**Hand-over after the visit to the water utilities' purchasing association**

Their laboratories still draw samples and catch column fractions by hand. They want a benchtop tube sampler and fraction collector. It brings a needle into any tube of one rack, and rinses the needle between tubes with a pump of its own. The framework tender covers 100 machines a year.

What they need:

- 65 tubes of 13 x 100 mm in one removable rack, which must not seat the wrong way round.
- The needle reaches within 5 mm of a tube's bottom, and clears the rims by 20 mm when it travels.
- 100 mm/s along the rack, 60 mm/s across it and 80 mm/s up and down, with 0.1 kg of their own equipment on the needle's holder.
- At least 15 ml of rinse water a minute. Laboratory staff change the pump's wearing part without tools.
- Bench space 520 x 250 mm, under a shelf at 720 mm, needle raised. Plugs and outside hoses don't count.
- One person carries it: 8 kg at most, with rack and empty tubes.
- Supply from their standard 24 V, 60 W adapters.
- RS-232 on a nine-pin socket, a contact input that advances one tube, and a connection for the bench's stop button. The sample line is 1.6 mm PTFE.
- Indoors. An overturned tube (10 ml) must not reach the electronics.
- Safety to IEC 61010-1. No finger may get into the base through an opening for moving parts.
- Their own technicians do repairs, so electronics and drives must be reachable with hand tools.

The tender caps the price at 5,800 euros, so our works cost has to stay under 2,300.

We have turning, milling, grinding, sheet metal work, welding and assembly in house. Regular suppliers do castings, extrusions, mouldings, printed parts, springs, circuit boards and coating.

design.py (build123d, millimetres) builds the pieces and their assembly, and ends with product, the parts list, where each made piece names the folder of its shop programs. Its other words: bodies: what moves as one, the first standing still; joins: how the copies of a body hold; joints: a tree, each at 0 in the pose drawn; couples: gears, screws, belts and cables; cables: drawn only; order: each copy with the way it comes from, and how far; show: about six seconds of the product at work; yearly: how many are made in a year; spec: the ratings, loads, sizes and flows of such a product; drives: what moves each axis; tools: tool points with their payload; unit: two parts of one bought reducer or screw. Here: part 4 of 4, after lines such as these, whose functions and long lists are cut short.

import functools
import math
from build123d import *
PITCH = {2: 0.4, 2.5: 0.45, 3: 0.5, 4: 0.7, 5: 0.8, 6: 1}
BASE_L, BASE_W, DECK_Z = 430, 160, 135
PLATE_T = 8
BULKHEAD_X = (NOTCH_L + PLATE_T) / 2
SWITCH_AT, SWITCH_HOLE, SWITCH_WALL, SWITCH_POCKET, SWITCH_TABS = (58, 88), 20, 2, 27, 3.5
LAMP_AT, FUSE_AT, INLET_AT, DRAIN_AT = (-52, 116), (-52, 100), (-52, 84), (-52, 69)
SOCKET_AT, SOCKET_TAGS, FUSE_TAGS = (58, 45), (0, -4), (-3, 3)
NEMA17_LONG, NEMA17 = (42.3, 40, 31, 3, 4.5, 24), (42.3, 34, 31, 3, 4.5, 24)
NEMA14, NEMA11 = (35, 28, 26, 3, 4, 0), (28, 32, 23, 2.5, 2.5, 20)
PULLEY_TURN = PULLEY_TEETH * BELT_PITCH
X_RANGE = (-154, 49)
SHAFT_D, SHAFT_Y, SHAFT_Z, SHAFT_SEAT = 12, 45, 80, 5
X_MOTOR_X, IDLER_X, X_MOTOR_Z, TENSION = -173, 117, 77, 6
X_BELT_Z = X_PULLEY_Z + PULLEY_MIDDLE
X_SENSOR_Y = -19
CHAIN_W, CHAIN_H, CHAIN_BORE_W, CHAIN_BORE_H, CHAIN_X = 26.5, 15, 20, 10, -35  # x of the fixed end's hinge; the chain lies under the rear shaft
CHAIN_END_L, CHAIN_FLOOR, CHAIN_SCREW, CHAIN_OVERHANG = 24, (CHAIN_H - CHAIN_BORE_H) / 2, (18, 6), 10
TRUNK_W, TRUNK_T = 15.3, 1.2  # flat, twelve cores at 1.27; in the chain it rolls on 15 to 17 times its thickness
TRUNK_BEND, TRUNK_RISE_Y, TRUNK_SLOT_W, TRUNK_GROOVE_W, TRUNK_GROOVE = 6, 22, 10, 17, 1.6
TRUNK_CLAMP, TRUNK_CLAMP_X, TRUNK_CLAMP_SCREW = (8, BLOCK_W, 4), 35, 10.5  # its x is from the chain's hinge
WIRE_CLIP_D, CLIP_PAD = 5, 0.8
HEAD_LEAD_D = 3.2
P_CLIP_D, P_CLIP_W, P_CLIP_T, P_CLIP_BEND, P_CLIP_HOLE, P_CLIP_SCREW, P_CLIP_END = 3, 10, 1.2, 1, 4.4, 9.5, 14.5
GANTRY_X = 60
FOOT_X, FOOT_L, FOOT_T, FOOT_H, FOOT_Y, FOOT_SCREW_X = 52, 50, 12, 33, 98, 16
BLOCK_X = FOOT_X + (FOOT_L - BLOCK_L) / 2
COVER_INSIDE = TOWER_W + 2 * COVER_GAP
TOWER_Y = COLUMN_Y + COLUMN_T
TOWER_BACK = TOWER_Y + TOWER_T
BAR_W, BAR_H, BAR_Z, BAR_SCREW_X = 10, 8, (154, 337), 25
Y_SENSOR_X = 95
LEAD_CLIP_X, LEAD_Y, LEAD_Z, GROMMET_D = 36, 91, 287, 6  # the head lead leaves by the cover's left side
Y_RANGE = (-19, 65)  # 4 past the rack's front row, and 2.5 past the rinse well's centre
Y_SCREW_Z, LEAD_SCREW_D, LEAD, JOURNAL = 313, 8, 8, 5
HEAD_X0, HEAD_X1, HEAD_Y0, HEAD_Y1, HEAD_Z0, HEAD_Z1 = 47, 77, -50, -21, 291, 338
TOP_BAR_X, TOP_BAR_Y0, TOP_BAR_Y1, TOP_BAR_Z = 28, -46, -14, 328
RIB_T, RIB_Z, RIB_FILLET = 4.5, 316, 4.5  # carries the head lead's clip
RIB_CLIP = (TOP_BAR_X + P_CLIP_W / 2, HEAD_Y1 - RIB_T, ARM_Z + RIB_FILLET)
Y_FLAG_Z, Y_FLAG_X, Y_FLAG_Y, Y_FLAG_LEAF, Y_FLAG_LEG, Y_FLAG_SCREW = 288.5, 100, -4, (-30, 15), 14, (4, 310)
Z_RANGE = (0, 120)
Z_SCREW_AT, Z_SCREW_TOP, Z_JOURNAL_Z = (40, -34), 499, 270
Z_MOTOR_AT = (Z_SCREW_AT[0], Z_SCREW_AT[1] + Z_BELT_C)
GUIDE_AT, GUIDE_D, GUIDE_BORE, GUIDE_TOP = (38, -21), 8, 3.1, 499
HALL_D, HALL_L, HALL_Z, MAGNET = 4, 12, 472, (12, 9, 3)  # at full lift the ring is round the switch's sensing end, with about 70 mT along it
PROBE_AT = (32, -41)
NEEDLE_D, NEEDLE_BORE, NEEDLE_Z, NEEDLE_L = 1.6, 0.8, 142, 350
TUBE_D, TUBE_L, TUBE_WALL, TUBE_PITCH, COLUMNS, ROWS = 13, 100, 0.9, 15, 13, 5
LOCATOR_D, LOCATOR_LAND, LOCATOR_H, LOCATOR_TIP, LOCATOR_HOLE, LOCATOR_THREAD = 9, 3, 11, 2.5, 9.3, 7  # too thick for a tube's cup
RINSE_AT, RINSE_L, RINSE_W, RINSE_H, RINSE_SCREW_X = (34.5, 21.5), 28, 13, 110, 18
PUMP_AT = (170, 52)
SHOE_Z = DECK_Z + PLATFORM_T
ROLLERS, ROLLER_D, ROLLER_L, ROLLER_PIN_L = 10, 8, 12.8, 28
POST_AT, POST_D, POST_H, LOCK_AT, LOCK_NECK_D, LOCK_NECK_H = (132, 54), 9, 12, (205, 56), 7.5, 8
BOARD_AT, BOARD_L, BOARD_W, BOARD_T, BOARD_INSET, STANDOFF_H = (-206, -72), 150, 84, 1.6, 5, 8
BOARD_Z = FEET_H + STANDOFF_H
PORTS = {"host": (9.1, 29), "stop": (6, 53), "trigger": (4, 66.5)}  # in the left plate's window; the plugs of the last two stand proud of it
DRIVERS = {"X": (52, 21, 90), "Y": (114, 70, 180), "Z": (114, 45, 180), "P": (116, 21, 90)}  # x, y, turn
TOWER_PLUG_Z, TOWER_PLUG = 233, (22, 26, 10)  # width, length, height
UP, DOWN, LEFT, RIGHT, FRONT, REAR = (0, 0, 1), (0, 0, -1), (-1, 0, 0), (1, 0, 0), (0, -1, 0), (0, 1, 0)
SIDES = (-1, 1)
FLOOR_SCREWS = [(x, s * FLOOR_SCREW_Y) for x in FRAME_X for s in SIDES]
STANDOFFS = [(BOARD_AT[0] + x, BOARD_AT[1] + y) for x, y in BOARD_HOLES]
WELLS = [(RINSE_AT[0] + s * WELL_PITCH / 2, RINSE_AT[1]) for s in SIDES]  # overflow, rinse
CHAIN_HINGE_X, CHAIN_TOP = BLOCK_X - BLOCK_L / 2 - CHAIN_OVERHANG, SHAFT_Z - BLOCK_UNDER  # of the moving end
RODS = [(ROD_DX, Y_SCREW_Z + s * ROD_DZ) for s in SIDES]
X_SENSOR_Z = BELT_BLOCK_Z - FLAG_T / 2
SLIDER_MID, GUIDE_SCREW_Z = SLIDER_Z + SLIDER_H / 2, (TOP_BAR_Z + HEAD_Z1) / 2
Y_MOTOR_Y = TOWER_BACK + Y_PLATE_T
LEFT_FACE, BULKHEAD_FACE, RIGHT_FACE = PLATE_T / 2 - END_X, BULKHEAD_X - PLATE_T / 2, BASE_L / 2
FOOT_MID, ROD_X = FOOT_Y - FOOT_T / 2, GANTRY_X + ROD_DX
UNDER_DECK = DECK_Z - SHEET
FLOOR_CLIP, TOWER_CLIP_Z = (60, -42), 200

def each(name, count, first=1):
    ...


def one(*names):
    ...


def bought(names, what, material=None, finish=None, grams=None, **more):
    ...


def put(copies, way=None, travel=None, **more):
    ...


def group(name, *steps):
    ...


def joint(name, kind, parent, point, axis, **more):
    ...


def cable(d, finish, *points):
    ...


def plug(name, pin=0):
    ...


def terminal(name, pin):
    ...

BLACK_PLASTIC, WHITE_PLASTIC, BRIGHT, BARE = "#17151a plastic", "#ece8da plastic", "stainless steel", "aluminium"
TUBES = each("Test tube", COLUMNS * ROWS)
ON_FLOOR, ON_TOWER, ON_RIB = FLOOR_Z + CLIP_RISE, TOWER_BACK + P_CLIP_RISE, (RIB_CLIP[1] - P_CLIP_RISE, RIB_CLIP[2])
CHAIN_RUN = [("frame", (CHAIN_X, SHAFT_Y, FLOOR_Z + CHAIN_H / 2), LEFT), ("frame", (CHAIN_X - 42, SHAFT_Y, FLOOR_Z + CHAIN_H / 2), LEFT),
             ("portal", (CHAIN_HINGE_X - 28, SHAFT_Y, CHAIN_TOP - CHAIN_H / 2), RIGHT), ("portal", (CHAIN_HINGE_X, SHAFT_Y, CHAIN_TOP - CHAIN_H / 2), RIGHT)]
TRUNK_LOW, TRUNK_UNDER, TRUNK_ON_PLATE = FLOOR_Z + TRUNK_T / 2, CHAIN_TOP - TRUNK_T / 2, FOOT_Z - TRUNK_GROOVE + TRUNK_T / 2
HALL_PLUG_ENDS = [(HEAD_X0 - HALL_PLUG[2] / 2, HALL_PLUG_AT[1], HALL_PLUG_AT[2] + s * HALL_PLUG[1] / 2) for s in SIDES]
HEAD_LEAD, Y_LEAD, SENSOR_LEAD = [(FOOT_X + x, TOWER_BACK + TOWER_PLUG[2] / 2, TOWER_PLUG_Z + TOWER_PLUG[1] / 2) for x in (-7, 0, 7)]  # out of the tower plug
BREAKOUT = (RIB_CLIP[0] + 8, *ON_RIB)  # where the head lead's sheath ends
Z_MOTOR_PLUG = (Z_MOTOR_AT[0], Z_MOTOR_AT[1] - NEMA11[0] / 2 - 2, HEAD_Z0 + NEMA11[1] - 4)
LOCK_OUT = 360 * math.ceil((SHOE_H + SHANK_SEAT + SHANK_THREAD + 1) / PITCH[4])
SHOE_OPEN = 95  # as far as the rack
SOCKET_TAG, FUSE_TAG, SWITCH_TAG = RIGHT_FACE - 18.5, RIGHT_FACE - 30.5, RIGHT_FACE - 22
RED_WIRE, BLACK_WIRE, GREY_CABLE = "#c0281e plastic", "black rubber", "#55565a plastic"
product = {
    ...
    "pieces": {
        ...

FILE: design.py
        **bought("Line sleeve", "silicone tube 1.5 x 3, 14 long", "silicone", "#e9e4dc plastic", 0.1),
        **bought("Test tube", "test tube 13 x 100", "PP", "#f1e9e8 plastic", 3.1, prop=True),
        **bought("Chain end", "end link of a cable chain 10 x 20, radius 18; ten links of 20 lie between the two", "PA6-GF30", BLACK_PLASTIC, 4.2),
        **bought("Lead clip", "nylon P-clip 3 mm, 10 wide, M4, black", "PA6", BLACK_PLASTIC, 0.5, flexible=True),
        **bought("Plate dam", "self-adhesive rubber strip 4 x 4, 50 long", "rubber EPDM", "black rubber", 0.9),
        **bought("Short dam", "self-adhesive rubber strip 10 x 4, 15 long", "rubber EPDM", "black rubber", 0.7),
        **bought("Front dam", "self-adhesive rubber strip 10 x 4, 104 long", "rubber EPDM", "black rubber", 4.7),
        **bought("Left dam", "self-adhesive rubber strip 12 x 4, 156 long", "rubber EPDM", "black rubber", 8.5),
        **bought("Right dam", "self-adhesive rubber strip 22 x 4, 156 long", "rubber EPDM", "black rubber", 15.5),
        **bought("Platform dam", "self-adhesive rubber strip 4 x 4, 100 long, laid round a corner", "rubber EPDM", "black rubber", 1.8),
        **bought("Floor clip", "self-adhesive cable clip 5", "PA6", BLACK_PLASTIC, 0.6),
        **bought("Tower clip", "self-adhesive flat cable clip 16", "PA6", BLACK_PLASTIC, 0.4),
        **bought("Downpipe clip", "self-adhesive stand-off clip 10", "PA6", BLACK_PLASTIC, 1.1),
        **bought("Hose clip", "self-adhesive stand-off clip 4", "PA6", BLACK_PLASTIC, 0.7),
        **bought("Tower plug", "latching plug and socket, 2 x 6 ways, 3 mm pitch, 5 A, on an adhesive pad", "PA6", BLACK_PLASTIC, 5),
        **bought("Head plug", "latching plug and socket, 3 ways, 1.25 mm pitch, 1 A, on an adhesive pad", "PA6", BLACK_PLASTIC, 0.4),
        **bought("Lead bush", "push-in cable bush 5 x 7, 7 long", "TPE", BLACK_PLASTIC, 0.2),
        **bought("Grommet", "rubber grommet 3.4 x 6, for a 2 mm panel", "rubber NBR", "black rubber", 0.2),
        **bought("Rubber foot", "FOOT 20x5"),
        **bought("Standoff", "STANDOFF M3x8"),
        **bought("Chain nut", "CLINCH M3"),
        **bought("Probe guide washer", "ISO7089 M2.5", finish=BRIGHT),
        **bought("Lead clip washer", "ISO7089 M4", finish=BRIGHT),
        **bought("Rack screw", "ISO7045 M2x8", finish=BRIGHT),
        **bought("Y flag screw", "ISO7045 M2.5x6", finish=BRIGHT),
        **bought("Board screw, X flag screw", "ISO7045 M3x6", finish=BRIGHT),
        **bought("Side screw, Deck screw, Cover screw, Locator screw, Trunk floor screw", "ISO7380 M3x8", finish=BRIGHT),
        **bought("Front rod screw, Trunk block screw", "ISO7380 M3x10", finish=BRIGHT),
        **bought("Pump motor screw", "ISO7380 M3x12", finish=BRIGHT),
        **bought("Floor screw, Station screw", "ISO7380 M4x10", finish=BRIGHT),
        **bought("Z motor screw, Collar screw", "ISO4762 M2.5x4", finish=BRIGHT),
        **bought("Probe guide screw", "ISO4762 M2.5x10", finish=BRIGHT),
        **bought("Y plate screw, Depth screw", "ISO4762 M3x6", finish="blackened steel"),
        **bought("X motor screw, Y sensor screw", "ISO4762 M3x6", finish=BRIGHT),
        **bought("X sensor screw, Z plate screw, Rear column screw", "ISO4762 M3x8", finish=BRIGHT),
        **bought("Belt clamp screw", "ISO4762 M3x12", finish="blackened steel"),
        **bought("Bar screw, Platform screw", "ISO4762 M3x14", finish="blackened steel"),
        **bought("Idler screw, Handle screw, Tension block screw", "ISO4762 M3x20", finish=BRIGHT),
        **bought("Lead clip screw", "ISO4762 M4x8", finish=BRIGHT),
        **bought("Bracket screw", "ISO4762 M4x10", finish="blackened steel"),
        **bought("Block screw", "ISO4762 M4x12", finish="blackened steel"),
        **bought("Idler block screw", "ISO4762 M4x16", finish="blackened steel"),
        **bought("Tension screw", "ISO4762 M4x30", finish=BRIGHT),
        **bought("Y motor screw", "ISO10642 M3x6", finish="blackened steel"),
        **bought("Chain floor screw, Chain block screw", "ISO10642 M3x6", finish=BRIGHT),
        **bought("Rear rod screw", "ISO10642 M3x10", finish="blackened steel"),
        **bought("Belt block screw, Front column screw", "ISO10642 M3x12", finish="blackened steel"),
        **bought("Foot screw, Foot plate screw, Tower screw", "ISO10642 M4x12", finish="blackened steel"),
        **bought("Seat set screw", "ISO4026 M2.5x3", finish="blackened steel"),
        **bought("Probe set screw", "ISO4026 M3x4", finish="blackened steel"),
        **bought("X pulley screw, Z pulley screw", "ISO4026 M3x5", finish="blackened steel"),
        **bought("Z nut set screw, Guide set screw", "ISO4026 M3x6", finish="blackened steel"),
        **bought("Hub plug", "ISO4026 M3x3", finish=BRIGHT),
        **bought("Rotor set screw", "ISO4026 M3x4", finish=BRIGHT),
        **bought("Y nut set screw", "ISO4026 M3x10", finish="blackened steel"),
        **bought("Bush set screw", "ISO4026 M4x4", finish="blackened steel"),
        **bought("Collar set screw", "ISO4026 M6x8", finish="blackened steel"),
    },
    "bodies": {
        "frame": ["Floor pan-1"],  # both belts run; each is listed with the body that carries its pulleys
        "x rotor": [*one("X motor shaft", "X pulley"), *each("X pulley screw", 2)],
        "x idler": ["Idler pulley-1"],
        "portal": [*each("Bearing block", 2), *each("Ball bush", 4), *each("Bush set screw", 4), *each("Block screw", 4), *each("Belt block screw", 2),
                   *each("Belt clamp screw", 2), *each("X flag screw", 2), *each("Foot screw", 4), *each("Foot plate screw", 2), *each("Front column screw", 2),
                   *each("Tower screw", 4), *each("Rear column screw", 4), *each("Cover bar", 2), *each("Bar screw", 4), *each("Cover screw", 4), "Home sensor-2",
                   *each("Y sensor screw", 2), *each("Y plate screw", 4), *each("Y motor screw", 4), *each("Y rod", 2), *each("Front rod screw", 2),
                   *each("Rear rod screw", 2), *each("Y buffer", 2), "Chain end-2", *each("Chain block screw", 2), "Trunk clamp-2", *each("Trunk block screw", 2), *each("Plate dam", 2),
                   *one("Lead clip", "Lead clip washer", "Lead clip screw", "Carriage plate", "Belt block", "Belt clamp", "X flag", "Foot block", "Tower foot", "Foot plate", "Front column", "Rear column",
                        "Tower plate", "Tower clip", "Tower plug", "Grommet", "Tower cover", "Y motor register", "Y motor plate", "Y motor", "Y bearing outer ring")],
        "y screw": one("Y lead screw", "Y bearing inner ring"),
        "carriage": [*each("Rod bush", 3), *each("Y flag screw", 2), *each("Z bearing outer ring", 2), *each("Z plate screw", 2), *each("Z motor screw", 4), *each("Probe guide screw", 2),
                     *each("Probe guide dowel", 2), *each("Probe guide washer", 2), "Lead clip-2", "Lead clip washer-2", *each("Lead clip screw", 1, 2),
                     *one("Y carriage", "Y nut", "Y nut set screw", "Y flag", "Z motor plate", "Z motor", "Z belt", "Probe guide", "Guide tube", "Guide set screw", "Hall switch", "Head plug", "Guide stop")],
        "z screw": [*one("Z lead screw", "Z spacer", "Z pulley"), *each("Z pulley screw", 2), *each("Z bearing inner ring", 2)],
        "z rotor": ["Z motor shaft-1", "Z pulley-2", *each("Z pulley screw", 2, 3)],
        "slider": one("Slider", "Z nut", "Z nut set screw", "Slider bush", "Magnet", "Cover tube", "Cap", "Depth rod", "Depth screw", "Spring seat", "Seat set screw",
                      "Clip jaw", "Jaw ring", "Line spring", "Spring collar", "Collar screw", "Probe sheath", "Probe needle", "Line sleeve", "Probe set screw"),
        "pump": [*one("Pump motor shaft", "Drive dog", "Rotor set screw", "Hub plug", "Pump rotor", "Rotor disc"), *each("Rotor bearing inner ring", 2),
                 *each("Roller pin", ROLLERS), *each("Pump roller", ROLLERS), *each("Roller spacer", ROLLERS), *each("Roller bearing", 2 * ROLLERS)],  # each roller also spins in its two bearings
        "shoe": [*one("Pump shoe", "Shoe handle"), *each("Handle screw", 2)],
        "shoe lock": ["Shoe lock-1"],
        "rocker": ["Switch rocker-1"],
    },
    "joins": [
        *[[copy, "Floor pan-1", "glue"] for copy in each("Rubber foot", 4) + one("Floor clip")],
        *[[copy, "Floor pan-1", "press"] for copy in each("Standoff", len(STANDOFFS)) + each("Chain nut", 4)],
        *[[f"Gutter-{k}", f"{part}-{k}", "glue"] for k in (1, 2) for part in ("Side panel", "Gutter spout")],  # with a sealing adhesive
        *[[copy, "Floor pan-1", "glue"] for copy in each("Downpipe", 2)],
        *[[copy, "Bulkhead-1", "glue"] for copy in each("Downpipe clip", 2)],
        *[[copy, "Control board-1", "solder"] for copy in each("Stepper driver", len(DRIVERS))],
        ["Power switch-1", "Right plate-1", "snap"],
        ["Power lamp-1", "Right plate-1", "glue"],
        ["Lead bush-1", "Bulkhead-1", "press"],
        *[[f"X buffer-{k + 1}", f"X shaft-{k % 2 + 1}", "press"] for k in range(4)],
        *[[copy, "Carriage plate-1", "glue"] for copy in each("Plate dam", 2)],
        *[[copy, "Deck-1", "glue"] for copy in each("Short dam", 3) + one("Front dam")],
        ["Left dam-1", "Left plate-1", "glue"],  # the end strips only lean on the deck's edge, so that it still lifts off
        ["Right dam-1", "Right plate-1", "glue"],
        ["Platform dam-1", "Pump platform-1", "glue"],
        *[[copy, "Tower plate-1", "glue"] for copy in one("Tower clip", "Tower plug")],
        ["Head plug-1", "Y carriage-1", "glue"],
        *[[copy, "Deck-1", "glue"] for copy in each("Hose clip", 2)],
        *[[copy, "Y rod-1", "press"] for copy in each("Y buffer", 2)],
        ["Y bearing outer ring-1", "Front column-1", "press"],
        ["Y bearing inner ring-1", "Y lead screw-1", "press"],  # a push fit that floats along the journal
        *[[copy, "Y carriage-1", "press"] for copy in each("Rod bush", 3) + each("Z bearing outer ring", 2) + each("Probe guide dowel", 2)],
        *[[copy, "Z lead screw-1", "press"] for copy in each("Z bearing inner ring", 2)],  # push fits, held between the screw's shoulder and the spacer
        ["Slider bush-1", "Slider-1", "press"],
        ["Magnet-1", "Slider-1", "glue"],
        ["Cover tube-1", "Slider-1", "glue"],
        ["Cap-1", "Cover tube-1", "press"],
        ["Jaw ring-1", "Clip jaw-1", "glue"],
        ["Probe needle-1", "Probe sheath-1", "glue"],
        ["Line sleeve-1", "Probe needle-1", "press"],
        ["Leak spout-1", "Pump platform-1", "glue"],
        ["Rotor bearing outer ring-1", "Pump platform-1", "rests"],  # slip fits on the shoulder; the dog on the motor's shaft holds the rotor down
        ["Rotor bearing outer ring-2", "Rotor bearing outer ring-1", "rests"],
        *[[copy, "Pump rotor-1", "press"] for copy in each("Rotor bearing inner ring", 2)],
        *[[f"Roller bearing-{k + 1}", f"Pump roller-{k // 2 + 1}", "glue"] for k in range(2 * ROLLERS)],  # on its pin each roller is shut in between flange and disc
        *[[pin, part, "press"] for pin in each("Roller pin", ROLLERS) for part in one("Pump rotor", "Rotor disc")],
        *[["Inlet hose-1", barb_on, "press"] for barb_on in ("Inlet port-1", "Pump elbow-2")],
        *[["Pump hose-1", barb_on, "press"] for barb_on in each("Pump elbow", 2)],  # drawn round; the rollers flatten it
        *[["Rinse hose-1", barb_on, "press"] for barb_on in ("Pump elbow-1", "Well elbow-2")],
        *[["Drain hose-1", barb_on, "press"] for barb_on in ("Well elbow-1", "Drain port-1")],
        ["Rack floor-1", "Deck-1", "rests"],
        *[[tube, "Rack floor-1", "rests"] for tube in TUBES],
    ],
    # Probe and depth rod are set by their screws, and the clip's jaw lifts against its spring; these have no joints
    # The controller moves x and y only with z up; nothing locks them mechanically
    "joints": [
        joint("x", "slide", "frame", (BLOCK_X, -SHAFT_Y, SHAFT_Z), RIGHT, moves="portal", range=list(X_RANGE), after={"z": Z_RANGE[1]}),
        joint("y", "slide", "portal", (ROD_X, HEAD_Y0, RODS[0][1]), REAR, moves="carriage", range=list(Y_RANGE), after={"z": Z_RANGE[1]}),
        joint("z", "slide", "carriage", (*GUIDE_AT, SLIDER_MID), UP, moves="slider", range=list(Z_RANGE)),
        joint("pump", "hinge", "frame", (*PUMP_AT, UNDER_DECK), DOWN),  # clockwise from above: from the inlet to the rinse well
        joint("x rotor", "hinge", "frame", (X_MOTOR_X, 0, X_MOTOR_Z), UP),
        joint("x idler", "hinge", "frame", (IDLER_X, 0, X_BELT_Z), UP),
        joint("y screw", "hinge", "portal", (GANTRY_X, Y_MOTOR_Y, Y_SCREW_Z), REAR),
        joint("z screw", "hinge", "carriage", (*Z_SCREW_AT, HEAD_Z1), UP),
        joint("z rotor", "hinge", "carriage", (*Z_MOTOR_AT, HEAD_Z0), UP),
        joint("shoe lock", "screw", "frame", (*LOCK_AT, SHOE_Z), UP, pitch=PITCH[4], range=[0, LOCK_OUT], comes_out=True),
        joint("shoe", "hinge", "frame", (*POST_AT, SHOE_Z), DOWN, range=[0, SHOE_OPEN], after={"shoe lock": LOCK_OUT}, holds_by=one("Shoe lock", "Pump shoe")),
        joint("rocker", "hinge", "frame", (RIGHT_FACE + 1, *SWITCH_AT), FRONT, range=[0, 20], holds_by=one("Power switch", "Switch rocker")),
    ],
    "couples": [
        # The clamp grips the X belt's front run and is pulled along, 40 mm a turn
        {"follows": "x rotor", "drive": "x", "ratio": 360 / PULLEY_TURN, "between": one("X pulley", "Belt clamp"), "belt": "X belt-1"},
        {"follows": "x idler", "drive": "x rotor", "between": one("Idler pulley", "X pulley"), "belt": "X belt-1"},
        # Both lead screws are right-handed, with four starts; their threads are drawn plain
        {"follows": "y screw", "drive": "y", "ratio": -360 / LEAD, "between": one("Y lead screw", "Y nut"), "unit": True},
        {"follows": "z screw", "drive": "z", "ratio": -360 / LEAD, "between": one("Z lead screw", "Z nut"), "unit": True},
        {"follows": "z rotor", "drive": "z screw", "between": ["Z pulley-2", "Z pulley-1"], "belt": "Z belt-1"},
    ],
    "drives": [
        {"joint": "x", "by": one("X motor", "X motor shaft"), "rated": 23, "peak": 45, "speed": 100, "brake": False},
        {"joint": "y", "by": one("Y motor", "Y lead screw"), "rated": 12, "peak": 25, "speed": 60, "brake": False},
        {"joint": "z", "by": one("Z motor", "Z motor shaft"), "rated": 10, "peak": 18, "speed": 80, "brake": False},
        {"joint": "pump", "by": one("Pump motor", "Pump motor shaft"), "rated": 0.13, "peak": 0.2, "speed": 360, "brake": False},  # 0.32 ml a turn with the hose full, 19 ml a minute
    ],
    "tools": [{"on": "Probe needle-1", "at": [*PROBE_AT, NEEDLE_Z], "payload_kg": 0.1}],
    # Rails: 24 V 2.5 A from an external adapter, through socket, fuse T 3.15 A and rocker to J1 of the control board.
    #        Motor rail: the same 24 V, about 1 A with all four motors running, through the stop loop on J8; opening it cuts the drives.
    #        The machine leaves the works with a wire link in its plug; a bench stop button takes its place.
    #        5 V, 1 A at most, from the converter U1, for the controller, the RS-232 driver, the sensors and the lamp.
    # The drivers are set to each motor's current, as the peak of the sine; each has a heat sink, and reports a fault to the controller.
    # X and the pump have enable lines of their own, and are switched off between runs.
    # X motor, 1.5 A a phase:    driver A1 (1.4 W, about 95 C), J2 (3 A), four cores of 0.34 mm2.
    # Y motor, 0.8 A a phase:    driver A2, J3 pins 5-8, the trunk (a flat cable for cable chains, twelve FEP cores of 0.14 mm2), the tower plug and a lead in the tower.
    # Z motor, 0.67 A a phase:   driver A3, J3 pins 1-4, the trunk, the tower plug and the head lead, seven cores of 0.08 mm2.
    # Pump motor, 1.3 A a phase: driver A4, J4, four cores of 0.34 mm2.
    # X home sensor: J5. Y home sensor and Z Hall switch: J3 pins 9-12 and the trunk; each has an RC filter. Lamp: J6. Host: J7. Trigger: J9.
    # The stop loop's plug has two poles at 5.08, and the trigger's three at 3.5: neither enters the other's header.
    # There are no brakes, encoders or fans. The solder tags of socket, fuse, switch and lamp are sleeved with heat-shrink.
    # The plugs on the board, the adapter and the sample line, which a silicone sleeve joins to the needle's top, are not drawn
    "cables": [
        cable(1.8, RED_WIRE, ("frame", (SOCKET_TAG, SOCKET_AT[0], SOCKET_AT[1] + SOCKET_TAGS[0]), LEFT), ("frame", (176, 30, 58), (0, -1, 0.6)), ("frame", (172, -36, 97), FRONT),
              ("frame", (FUSE_TAG, FUSE_AT[0], FUSE_AT[1] + FUSE_TAGS[0]), RIGHT)),
        cable(1.8, RED_WIRE, ("frame", (FUSE_TAG, FUSE_AT[0], FUSE_AT[1] + FUSE_TAGS[1]), LEFT), ("frame", (172, -36, 103), REAR), ("frame", (179, 42, 93), REAR),
              ("frame", (SWITCH_TAG, SWITCH_AT[0], SWITCH_AT[1] + SWITCH_TABS), RIGHT)),
        cable(1.8, RED_WIRE, ("frame", (SWITCH_TAG, SWITCH_AT[0], SWITCH_AT[1] - SWITCH_TABS), LEFT), ("frame", (160, 20, 40), (0, -1, -0.5)), ("frame", (BULKHEAD_X, -38, 26), LEFT),
              ("frame", (70, -41, ON_FLOOR), LEFT), ("frame", (50, -41, ON_FLOOR), LEFT), ("frame", (-48, -41, 32), (-1, 0, 0.3)), ("frame", plug("power", 1.3), DOWN)),
        cable(1.8, BLACK_WIRE, ("frame", (SOCKET_TAG, SOCKET_AT[0], SOCKET_AT[1] + SOCKET_TAGS[1]), LEFT), ("frame", (168, 10, 30), FRONT), ("frame", (BULKHEAD_X, -43, 24), LEFT),
              ("frame", (70, -43, ON_FLOOR), LEFT), ("frame", (50, -43, ON_FLOOR), LEFT), ("frame", (-48, -43.5, 32), (-1, 0, 0.3)), ("frame", plug("power", -1.3), DOWN)),
        *[cable(1.2, colour, ("frame", (RIGHT_FACE - PLATE_T - 2, LAMP_AT[0] + pin, LAMP_AT[1]), LEFT), ("frame", (154, pin - 62, 90), DOWN), ("frame", (BULKHEAD_X, pin - 52, 36), LEFT),
                ("frame", (40, pin - 56, 9), LEFT), ("frame", (-48, pin - 56, 32), (-1, 0, 0.3)), ("frame", plug("lamp", pin), DOWN)) for colour, pin in ((RED_WIRE, 1.2), (BLACK_WIRE, -1.2))],
        cable(2.5, GREY_CABLE, ("frame", (BULKHEAD_FACE, X_SENSOR_Y, X_SENSOR_Z), RIGHT), ("frame", (BULKHEAD_FACE + 7, X_SENSOR_Y, X_SENSOR_Z), RIGHT), ("frame", (152, X_SENSOR_Y, 67), DOWN),
              ("frame", (BULKHEAD_X, X_SENSOR_Y, 50), LEFT), ("frame", (30, -24, 9), LEFT), ("frame", (-86, -48, 44), (-1, -0.6, 0)), ("frame", plug("x home"), DOWN)),
        cable(3.5, GREY_CABLE, ("frame", (PUMP_AT[0], PUMP_AT[1] - NEMA17[0] / 2 - 2, UNDER_DECK - NEMA17[1] + 4), FRONT), ("frame", (162, 8, 76), DOWN), ("frame", (BULKHEAD_X, -4, 46), LEFT),
              ("frame", (85, -20, 22), (-1, -0.5, 0)), ("frame", (10, -66, 10), LEFT), ("frame", (-68, -65, 40), LEFT), ("frame", plug("pump motor"), DOWN)),
        cable(3.5, GREY_CABLE, ("frame", (X_MOTOR_X, -NEMA17_LONG[0] / 2 - 2, X_MOTOR_Z - NEMA17_LONG[1] + 4), FRONT), ("frame", (-168, -50, 44), (0.7, -1, 0)), ("frame", plug("x motor"), DOWN)),
        cable(1.8, RED_WIRE, ("frame", terminal("stop", 2.5), LEFT), ("frame", (BOARD_AT[0] - 9, BOARD_AT[1] + PORTS["stop"][1], BOARD_Z + 11), FRONT), ("frame", terminal("stop", -2.5), RIGHT)),
        cable(CHAIN_H, BLACK_PLASTIC, *CHAIN_RUN),  # the cable chain, 200 long, with the trunk in it; its links are drawn as one round run
        # The trunk turns in plan by folds of 45 degrees, all outside the chain and its two clamps; they are drawn round
        cable(TRUNK_T, GREY_CABLE, ("frame", plug("portal"), UP), ("frame", (-52, -14, 36), RIGHT), ("frame", (4, -14, TRUNK_LOW + 1), RIGHT), ("frame", (16, -2, TRUNK_LOW), REAR), ("frame", (16, 33, TRUNK_LOW), REAR),
              *[("frame", (CHAIN_X + TRUNK_CLAMP_X - s * TRUNK_CLAMP[0] / 2, SHAFT_Y, TRUNK_LOW), LEFT) for s in SIDES], ("frame", (CHAIN_X + CHAIN_END_L, SHAFT_Y, TRUNK_LOW + CHAIN_FLOOR + 0.5), (-1, 0, 0.4)),
              *CHAIN_RUN, ("portal", (CHAIN_HINGE_X + CHAIN_END_L, SHAFT_Y, TRUNK_UNDER - CHAIN_FLOOR - 0.5), (1, 0, 0.4)),
              *[("portal", (CHAIN_HINGE_X + TRUNK_CLAMP_X + s * TRUNK_CLAMP[0] / 2, SHAFT_Y, TRUNK_UNDER), RIGHT) for s in SIDES],
              ("portal", (FOOT_X, SHAFT_Y - 10, TRUNK_UNDER), FRONT), ("portal", (FOOT_X, TRUNK_RISE_Y + TRUNK_BEND, TRUNK_UNDER), FRONT), ("portal", (FOOT_X, TRUNK_RISE_Y, TRUNK_UNDER + TRUNK_BEND), UP),
              ("portal", (FOOT_X, TRUNK_RISE_Y, TRUNK_ON_PLATE - TRUNK_BEND), UP), ("portal", (FOOT_X, TRUNK_RISE_Y + TRUNK_BEND, TRUNK_ON_PLATE), REAR), ("portal", (FOOT_X, FOOT_Y, TRUNK_ON_PLATE), REAR),
              ("portal", (FOOT_X, FOOT_Y + TRUNK_BEND, TRUNK_ON_PLATE + TRUNK_BEND), UP), ("portal", (FOOT_X, FOOT_Y + 2, BAR_Z[0] + BAR_H), (0, -0.2, 1)),
              *[("portal", (FOOT_X, TOWER_BACK + CLIP_PAD + TRUNK_T / 2, TOWER_CLIP_Z + s * 4), UP) for s in SIDES], ("portal", (FOOT_X, Y_LEAD[1], TOWER_PLUG_Z - TOWER_PLUG[1] / 2), UP)),
        cable(3, GREY_CABLE, ("portal", Y_LEAD, UP), ("portal", (GANTRY_X, Y_MOTOR_Y + NEMA14[1] - 4, Y_SCREW_Z - NEMA14[0] / 2 - 2), UP)),
        cable(2.5, GREY_CABLE, ("portal", SENSOR_LEAD, UP), ("portal", (Y_SENSOR_X - 10, TOWER_BACK + 18, Y_FLAG_Z - 14), (1, 0, 1)), ("portal", (Y_SENSOR_X, TOWER_BACK + 1, Y_FLAG_Z), FRONT),
              ("portal", (Y_SENSOR_X, TOWER_Y, Y_FLAG_Z), FRONT)),
        cable(HEAD_LEAD_D, BLACK_WIRE, ("portal", HEAD_LEAD, UP), ("portal", (LEAD_CLIP_X + 20, TOWER_BACK + 7, LEAD_Z - 14), UP),
              *[("portal", (LEAD_CLIP_X - s * P_CLIP_W / 2, ON_TOWER, LEAD_Z), LEFT) for s in SIDES], *[("portal", (GANTRY_X - COVER_INSIDE / 2 + x, LEAD_Y, LEAD_Z), LEFT) for x in (1, -4)],
              ("carriage", (-17, 8, RIB_CLIP[2] + 2), FRONT), *[("carriage", (RIB_CLIP[0] + x, *ON_RIB), RIGHT) for x in (-20, -P_CLIP_W / 2)], ("carriage", BREAKOUT, RIGHT)),
        cable(1.8, BLACK_WIRE, ("carriage", BREAKOUT, UP), ("carriage", (Z_MOTOR_PLUG[0], ON_RIB[0], RIB_Z - 3), UP), ("carriage", Z_MOTOR_PLUG, REAR)),
        cable(1.5, BLACK_WIRE, ("carriage", (*GUIDE_AT, HALL_Z), DOWN), ("carriage", (*GUIDE_AT, TOP_BAR_Z + 1), DOWN), ("carriage", HALL_PLUG_ENDS[1], DOWN)),
        cable(1.5, BLACK_WIRE, ("carriage", HALL_PLUG_ENDS[0], DOWN), ("carriage", BREAKOUT, DOWN)),
    ],
    # For service a side panel comes off by its four screws, with its gutter and spout, and no lead or pipe; board, belt, motors and hoses lie open behind it.
    "order": [
        put("Floor pan-1"),
        put(each("Standoff", len(STANDOFFS)) + each("Chain nut", 4), DOWN, 12),
        put(each("Rubber foot", 4), DOWN, 10),
        group("board",
              put("Control board-1"),
              put(each("Stepper driver", len(DRIVERS)), UP, 20)),
        put("@board", UP, 40),
        put(each("Board screw", len(STANDOFFS)), UP, 15),
        put(one("Floor clip", "Chain end", "Trunk clamp"), UP, 30),
        put(each("Chain floor screw", 2) + each("Trunk floor screw", 2), UP, 20),
        *[step for k in (1, 2) for step in [group(
            f"x guide {k}",
            put(f"Bearing block-{k}"),
            put(f"Ball bush-{2 * k - 1}", LEFT, 35),
            put(f"Ball bush-{2 * k}", RIGHT, 35),
            put(each("Bush set screw", 2, 2 * k - 1), DOWN, 10),
            put(f"X shaft-{k}", LEFT, 300),
            put(f"X buffer-{k}", LEFT, 80),
            put(f"X buffer-{k + 2}", RIGHT, 15),
            put(f"Stop collar-{k}", LEFT, 80),
            put(each("Collar set screw", 1, k), UP, 10))]],
        group("bulkhead",
              put("Bulkhead-1"),
              put("Lead bush-1", RIGHT, 15),
              put(["Home sensor-1", *each("Downpipe clip", 2)], LEFT, 15),
              put(each("X sensor screw", 2), LEFT, 15),
              put("Idler block-1", LEFT, 30),
              put(each("Idler block screw", 2), RIGHT, 20),
              put(one("Idler sleeve", "Idler pulley"), UP, 50),
              put(one("Idler screw"), UP, 50)),
        group("belt block",
              put("Belt block-1"),
              put("X flag-1", DOWN, 10),
              put(each("X flag screw", 2), DOWN, 10)),
        group("x axis",
              put("Left plate-1"),
              put("X motor bracket-1", RIGHT, 20),
              put(each("Bracket screw", 2), RIGHT, 70),
              put(one("X motor", "X motor shaft"), DOWN, 30),
              put("Tension block-1", UP, 30),
              put(each("Tension block screw", 2), UP, 30),  # left slack until the belt is tight
              put("X pulley-1", UP, 30),
              put(one("X pulley screw"), RIGHT, 10),
              put(each("X pulley screw", 1, 2), REAR, 10),
              put("@x guide 1", RIGHT, 20),
              put("@x guide 2", RIGHT, 20),
              put("@bulkhead", RIGHT, 40),
              put("X belt-1", in_place="wound"),
              put("Tension screw-1", LEFT, 35),
              put(each("X motor screw", 2), UP, 30),
              put("@belt block", UP, 40),
              put("Belt clamp-1", path=[[0, 2, 0], [0, 0, 40]]),
              put(each("Belt clamp screw", 2), REAR, 60, aside={copy: [-80, 0, 0] for copy in ["Bearing block-2", *each("Ball bush", 2, 3), *each("Bush set screw", 2, 3)]}),
              put("Carriage plate-1", UP, 30),
              put(each("Block screw", 4) + each("Belt block screw", 2), UP, 20),
              put(each("Plate dam", 2), UP, 20),
              put(["Chain end-2", "Trunk clamp-2"], DOWN, 20),
              put(each("Chain block screw", 2) + each("Trunk block screw", 2), DOWN, 20)),
        put("@x axis", UP, 140),
        put(each("Downpipe", 2), UP, 80),
        group("right end",
              put("Right plate-1"),
              put(one("Power switch", "Switch rocker"), RIGHT, 30),
              put(one("Fuse holder", "Power socket", "Inlet port", "Drain port"), RIGHT, 40),
              put(each("Panel nut", 2), LEFT, 30),
              put("Power lamp-1", LEFT, 15)),
        put("@right end", RIGHT, 40),
        put(each("Floor screw", len(FLOOR_SCREWS)), DOWN, 15),
        *[group(f"roller {k}",
                put(f"Pump roller-{k}"),
                put(f"Roller bearing-{2 * k - 1}", DOWN, 5),
                put(f"Roller spacer-{k}", UP, 15),
                put(f"Roller bearing-{2 * k}", UP, 5)) for k in range(1, ROLLERS + 1)],
        group("dog",
              put("Drive dog-1"),
              put(one("Rotor set screw"), RIGHT, 10)),

        group("rotor",
              put("Pump rotor-1"),
              *[put([f"Rotor bearing outer ring-{k}", f"Rotor bearing inner ring-{k}"], DOWN, 15) for k in (2, 1)],  # pressed by the inner ring, with the bare hub on the anvil
              put("@dog", UP, 20),
              put(each("Roller pin", ROLLERS), UP, 30),
              *[put(f"@roller {k}", UP, 30) for k in range(1, ROLLERS + 1)],
              put("Rotor disc-1", UP, 15)),
        group("deck",
              put("Deck-1"),
              put(each("Rack locator", 2) + ["Rinse station-1"], UP, 10),
              put(each("Locator screw", 2) + each("Station screw", 2) + each("Well seal", 2) + each("Hose clip", 2), DOWN, 25),
              put(each("Well elbow", 2), DOWN, 25),
              put("Pump platform-1", UP, 10),  # bedded on sealant
              put("Leak spout-1", FRONT, 10),
              put(each("Pump elbow", 2), UP, 25),
              put(one("Pump motor", "Pump motor shaft"), DOWN, 50),
              put(each("Pump motor screw", 4), UP, 20),
              put("Rinse hose-1", in_place="threaded")),
        put("@deck", UP, 50),  # bedded on soft sealant on the three cross plates, as a spill can stand at its ends and over its screws
        *[put(copy, in_place="threaded") for copy in one("Inlet hose", "Drain hose")],  # through the open sides
        put(each("Deck screw", 4) + each("Platform screw", 2), UP, 20),
        put(each("Short dam", 3) + one("Front dam", "Platform dam"), UP, 20),
        put("Left dam-1", LEFT, 20),
        put("Right dam-1", RIGHT, 20),
        put("@rotor", UP, 25),  # it slides in by hand with its bearings, and out again to reach the motor's screws; the dog's set screw is tightened in place, between two rollers and through the hub's hole
        put(one("Hub plug"), RIGHT, 15),
        put("Pump hose-1", in_place="wound"),
        group("shoe",
              put("Pump shoe-1"),
              put("Shoe handle-1", UP, 10),
              put(each("Handle screw", 2), DOWN, 30)),
        put("@shoe", FRONT, 80),
        put(one("Shoe post", "Shoe lock"), UP, 35),
        group("z motor",
              put("Z motor plate-1"),
              put(one("Z motor", "Z motor shaft"), UP, 30),
              put(each("Z motor screw", 4), DOWN, 25)),
        group("z pulleys",  # the belt is looped over both while they lie rim to rim, and the three go onto the shafts together
              put(each("Z pulley", 2)),
              put("Z belt-1", in_place="wound")),
        group("jaw",
              put("Clip jaw-1"),
              put("Jaw ring-1", DOWN, 5)),
        group("slider",
              put("Slider-1"),
              put("Z nut-1", DOWN, 20),
              put("Slider bush-1", UP, 20),
              put(one("Z nut set screw"), FRONT, 10),
              put("Magnet-1", DOWN, 10),  # with the pole up that the switch answers to
              put("Cover tube-1", UP, 10),
              put("Depth rod-1", UP, 50),
              put("Depth screw-1", RIGHT, 10),
              put("Spring seat-1", UP, 110),
              put("Seat set screw-1", REAR, 10),
              put("@jaw", UP, 110),
              put("Line spring-1", UP, 110),
              put("Spring collar-1", UP, 110),
              put("Collar screw-1", RIGHT, 10)),
        group("head",
              put("Y carriage-1"),
              put(["Rod bush-1", "Rod bush-3", "Y nut-1"], FRONT, 30),
              put("Rod bush-2", REAR, 15),
              put(one("Y nut set screw"), RIGHT, 15),
              put(each("Probe guide dowel", 2), DOWN, 15),
              put("Head plug-1", LEFT, 25),
              put("Lead clip-2", FRONT, 35),
              put("Lead clip washer-2", FRONT, 35),
              put(each("Lead clip screw", 1, 2), FRONT, 35),
              put(["Z bearing outer ring-1", "Z bearing inner ring-1"], DOWN, 10),
              put(["Z bearing outer ring-2", "Z bearing inner ring-2"], UP, 10),
              put("Guide tube-1", UP, 15),
              put(one("Guide set screw"), LEFT, 10),
              put("Hall switch-1", UP, 30),
              put("Z lead screw-1", UP, 240),
              put("Z spacer-1", DOWN, 25),
              put("Probe guide-1", DOWN, 25),
              put(each("Probe guide washer", 2), DOWN, 30),
              put(each("Probe guide screw", 2), DOWN, 30),
              put("@z motor", REAR, 50),
              put(one("Z plate screw"), DOWN, 30),  # left slack until the belt is tight
              put("@z pulleys", DOWN, 25),
              put(one("Z pulley screw"), RIGHT, 45),
              put(each("Z pulley screw", 1, 2), FRONT, 20),
              put(each("Z pulley screw", 1, 3), LEFT, 15),
              put(each("Z pulley screw", 1, 4), REAR, 15),
              put(each("Z plate screw", 1, 2), DOWN, 30),
              put("Y flag-1", RIGHT, 10),
              put(each("Y flag screw", 2), RIGHT, 30),
              put("@slider", UP, 170),  # the screw is turned to draw the nut on
              put("Guide stop-1", UP, 40),
              put("Cap-1", UP, 20)),
        group("rear column",
              put("Rear column-1"),
              put(each("Y rod", 2), FRONT, 10),
              put(each("Rear rod screw", 2), REAR, 15),
              put("Y buffer-2", FRONT, 160)),
        group("y motor",
              put(one("Y motor", "Y lead screw")),
              put("Y motor plate-1", FRONT, 180),
              put(each("Y motor screw", 4), FRONT, 10)),
        group("front column",
              put("Front column-1"),
              put(one("Y bearing outer ring", "Y bearing inner ring"), FRONT, 10),
              put("Foot plate-1", DOWN, 10),
              put(each("Front column screw", 2), DOWN, 15),
              put("Foot block-1", DOWN, 10),
              put(each("Foot plate screw", 2), UP, 15)),
        group("cover",
              put("Tower cover-1"),
              put("Grommet-1", FRONT, 15)),
        group("portal",
              put("Tower plate-1"),
              put([*one("Tower foot", "Tower clip", "Tower plug", "Lead clip"), *each("Cover bar", 2)], REAR, 15),
              put("Lead clip washer-1", REAR, 15),
              put(one("Lead clip screw"), REAR, 15),
              put(each("Tower screw", 4), FRONT, 15),
              put(each("Bar screw", 4), REAR, 20),
              put("Home sensor-2", FRONT, 15),
              put(each("Y sensor screw", 2), FRONT, 15),
              put("@rear column", FRONT, 15),
              put(each("Rear column screw", 4), REAR, 15),
              put("Y motor register-1", REAR, 15),
              put("@y motor", REAR, 180),
              put(each("Y plate screw", 4), REAR, 35),
              put("@head", FRONT, 110),  # the screw is turned to draw the nut on
              put("Y buffer-1", FRONT, 15),
              put("@front column", FRONT, 15),
              put(each("Front rod screw", 2), FRONT, 15),
              put("@cover", REAR, 45),
              put(each("Cover screw", 2), LEFT, 12),
              put(each("Cover screw", 2, 3), RIGHT, 12)),
        put("@portal", UP, 120),
        put(each("Foot screw", 4), DOWN, 15),
        *[step for k, out, inward in ((1, FRONT, REAR), (2, REAR, FRONT)) for step in (
            group(f"panel {k}", put(f"Side panel-{k}"), put(f"Gutter-{k}", inward, 10), put(f"Gutter spout-{k}", DOWN, 10)),
            put(f"@panel {k}", out, 50),
            put(each("Side screw", 4, 4 * k - 3), out, 15))],
        group("rack",
              put("Rack floor-1"),
              put("Rack end-1", LEFT, 10),
              put(each("Rack screw", 2), LEFT, 12),
              put(each("Rack shelf", 2), RIGHT, 10),
              put(each("Rack screw", 4, 3), LEFT, 12),
              put("Rack end-2", RIGHT, 10),
              put(each("Rack screw", 6, 7), RIGHT, 12),
              put(TUBES, UP, 70)),
        put("@rack", path=[[0, 0, LOCATOR_H + 2], [-300, 0, 0]]),
        group("probe",
              put("Probe sheath-1"),
              put("Probe needle-1", DOWN, 200),
              put("Line sleeve-1", UP, 20)),
        put("@probe", UP, 390),
        put("Probe set screw-1", FRONT, 10),
    ],
    "show": [
        {"move": {"z": Z_RANGE[1]}, "seconds": 1.5},
        {"move": {"x": WELLS[1][0] - PROBE_AT[0], "y": WELLS[1][1] - PROBE_AT[1]}, "seconds": 1.1},
        {"move": {"z": Z_RANGE[0], "pump": 360}, "seconds": 1.5},  # the rinse dip is as deep as a sample's
        {"move": {"z": Z_RANGE[1], "pump": 720}, "seconds": 1.5},
        {"move": {"x": -7 * TUBE_PITCH, "y": TUBE_PITCH}, "seconds": 1.2},
        {"move": {"z": Z_RANGE[0]}, "seconds": 1.5},
    ],
    "spec": {
        "grams": 7400,  # an estimate: 6.8 kg, and 0.6 kg of rack and tubes
        "volts": 24,
        "watts": 60,
        # Rinse feed, drain and sample; both wells are open at the top.
        "flows": [{"of": "water", "bar": 0.5, "in": [RIGHT_FACE + 4, *INLET_AT], "out": [*WELLS[1], DECK_Z + RINSE_H - 2], "bore": 1.2},
                  {"of": "water", "bar": 0, "in": [*WELLS[0], DECK_Z + RINSE_H - 2], "out": [RIGHT_FACE + 28, *DRAIN_AT], "bore": 1.2},
                  {"of": "water", "bar": 0.5, "in": [*PROBE_AT, NEEDLE_Z + NEEDLE_L - 2], "out": [*PROBE_AT, NEEDLE_Z + 2], "bore": 0.6}],
    },
}
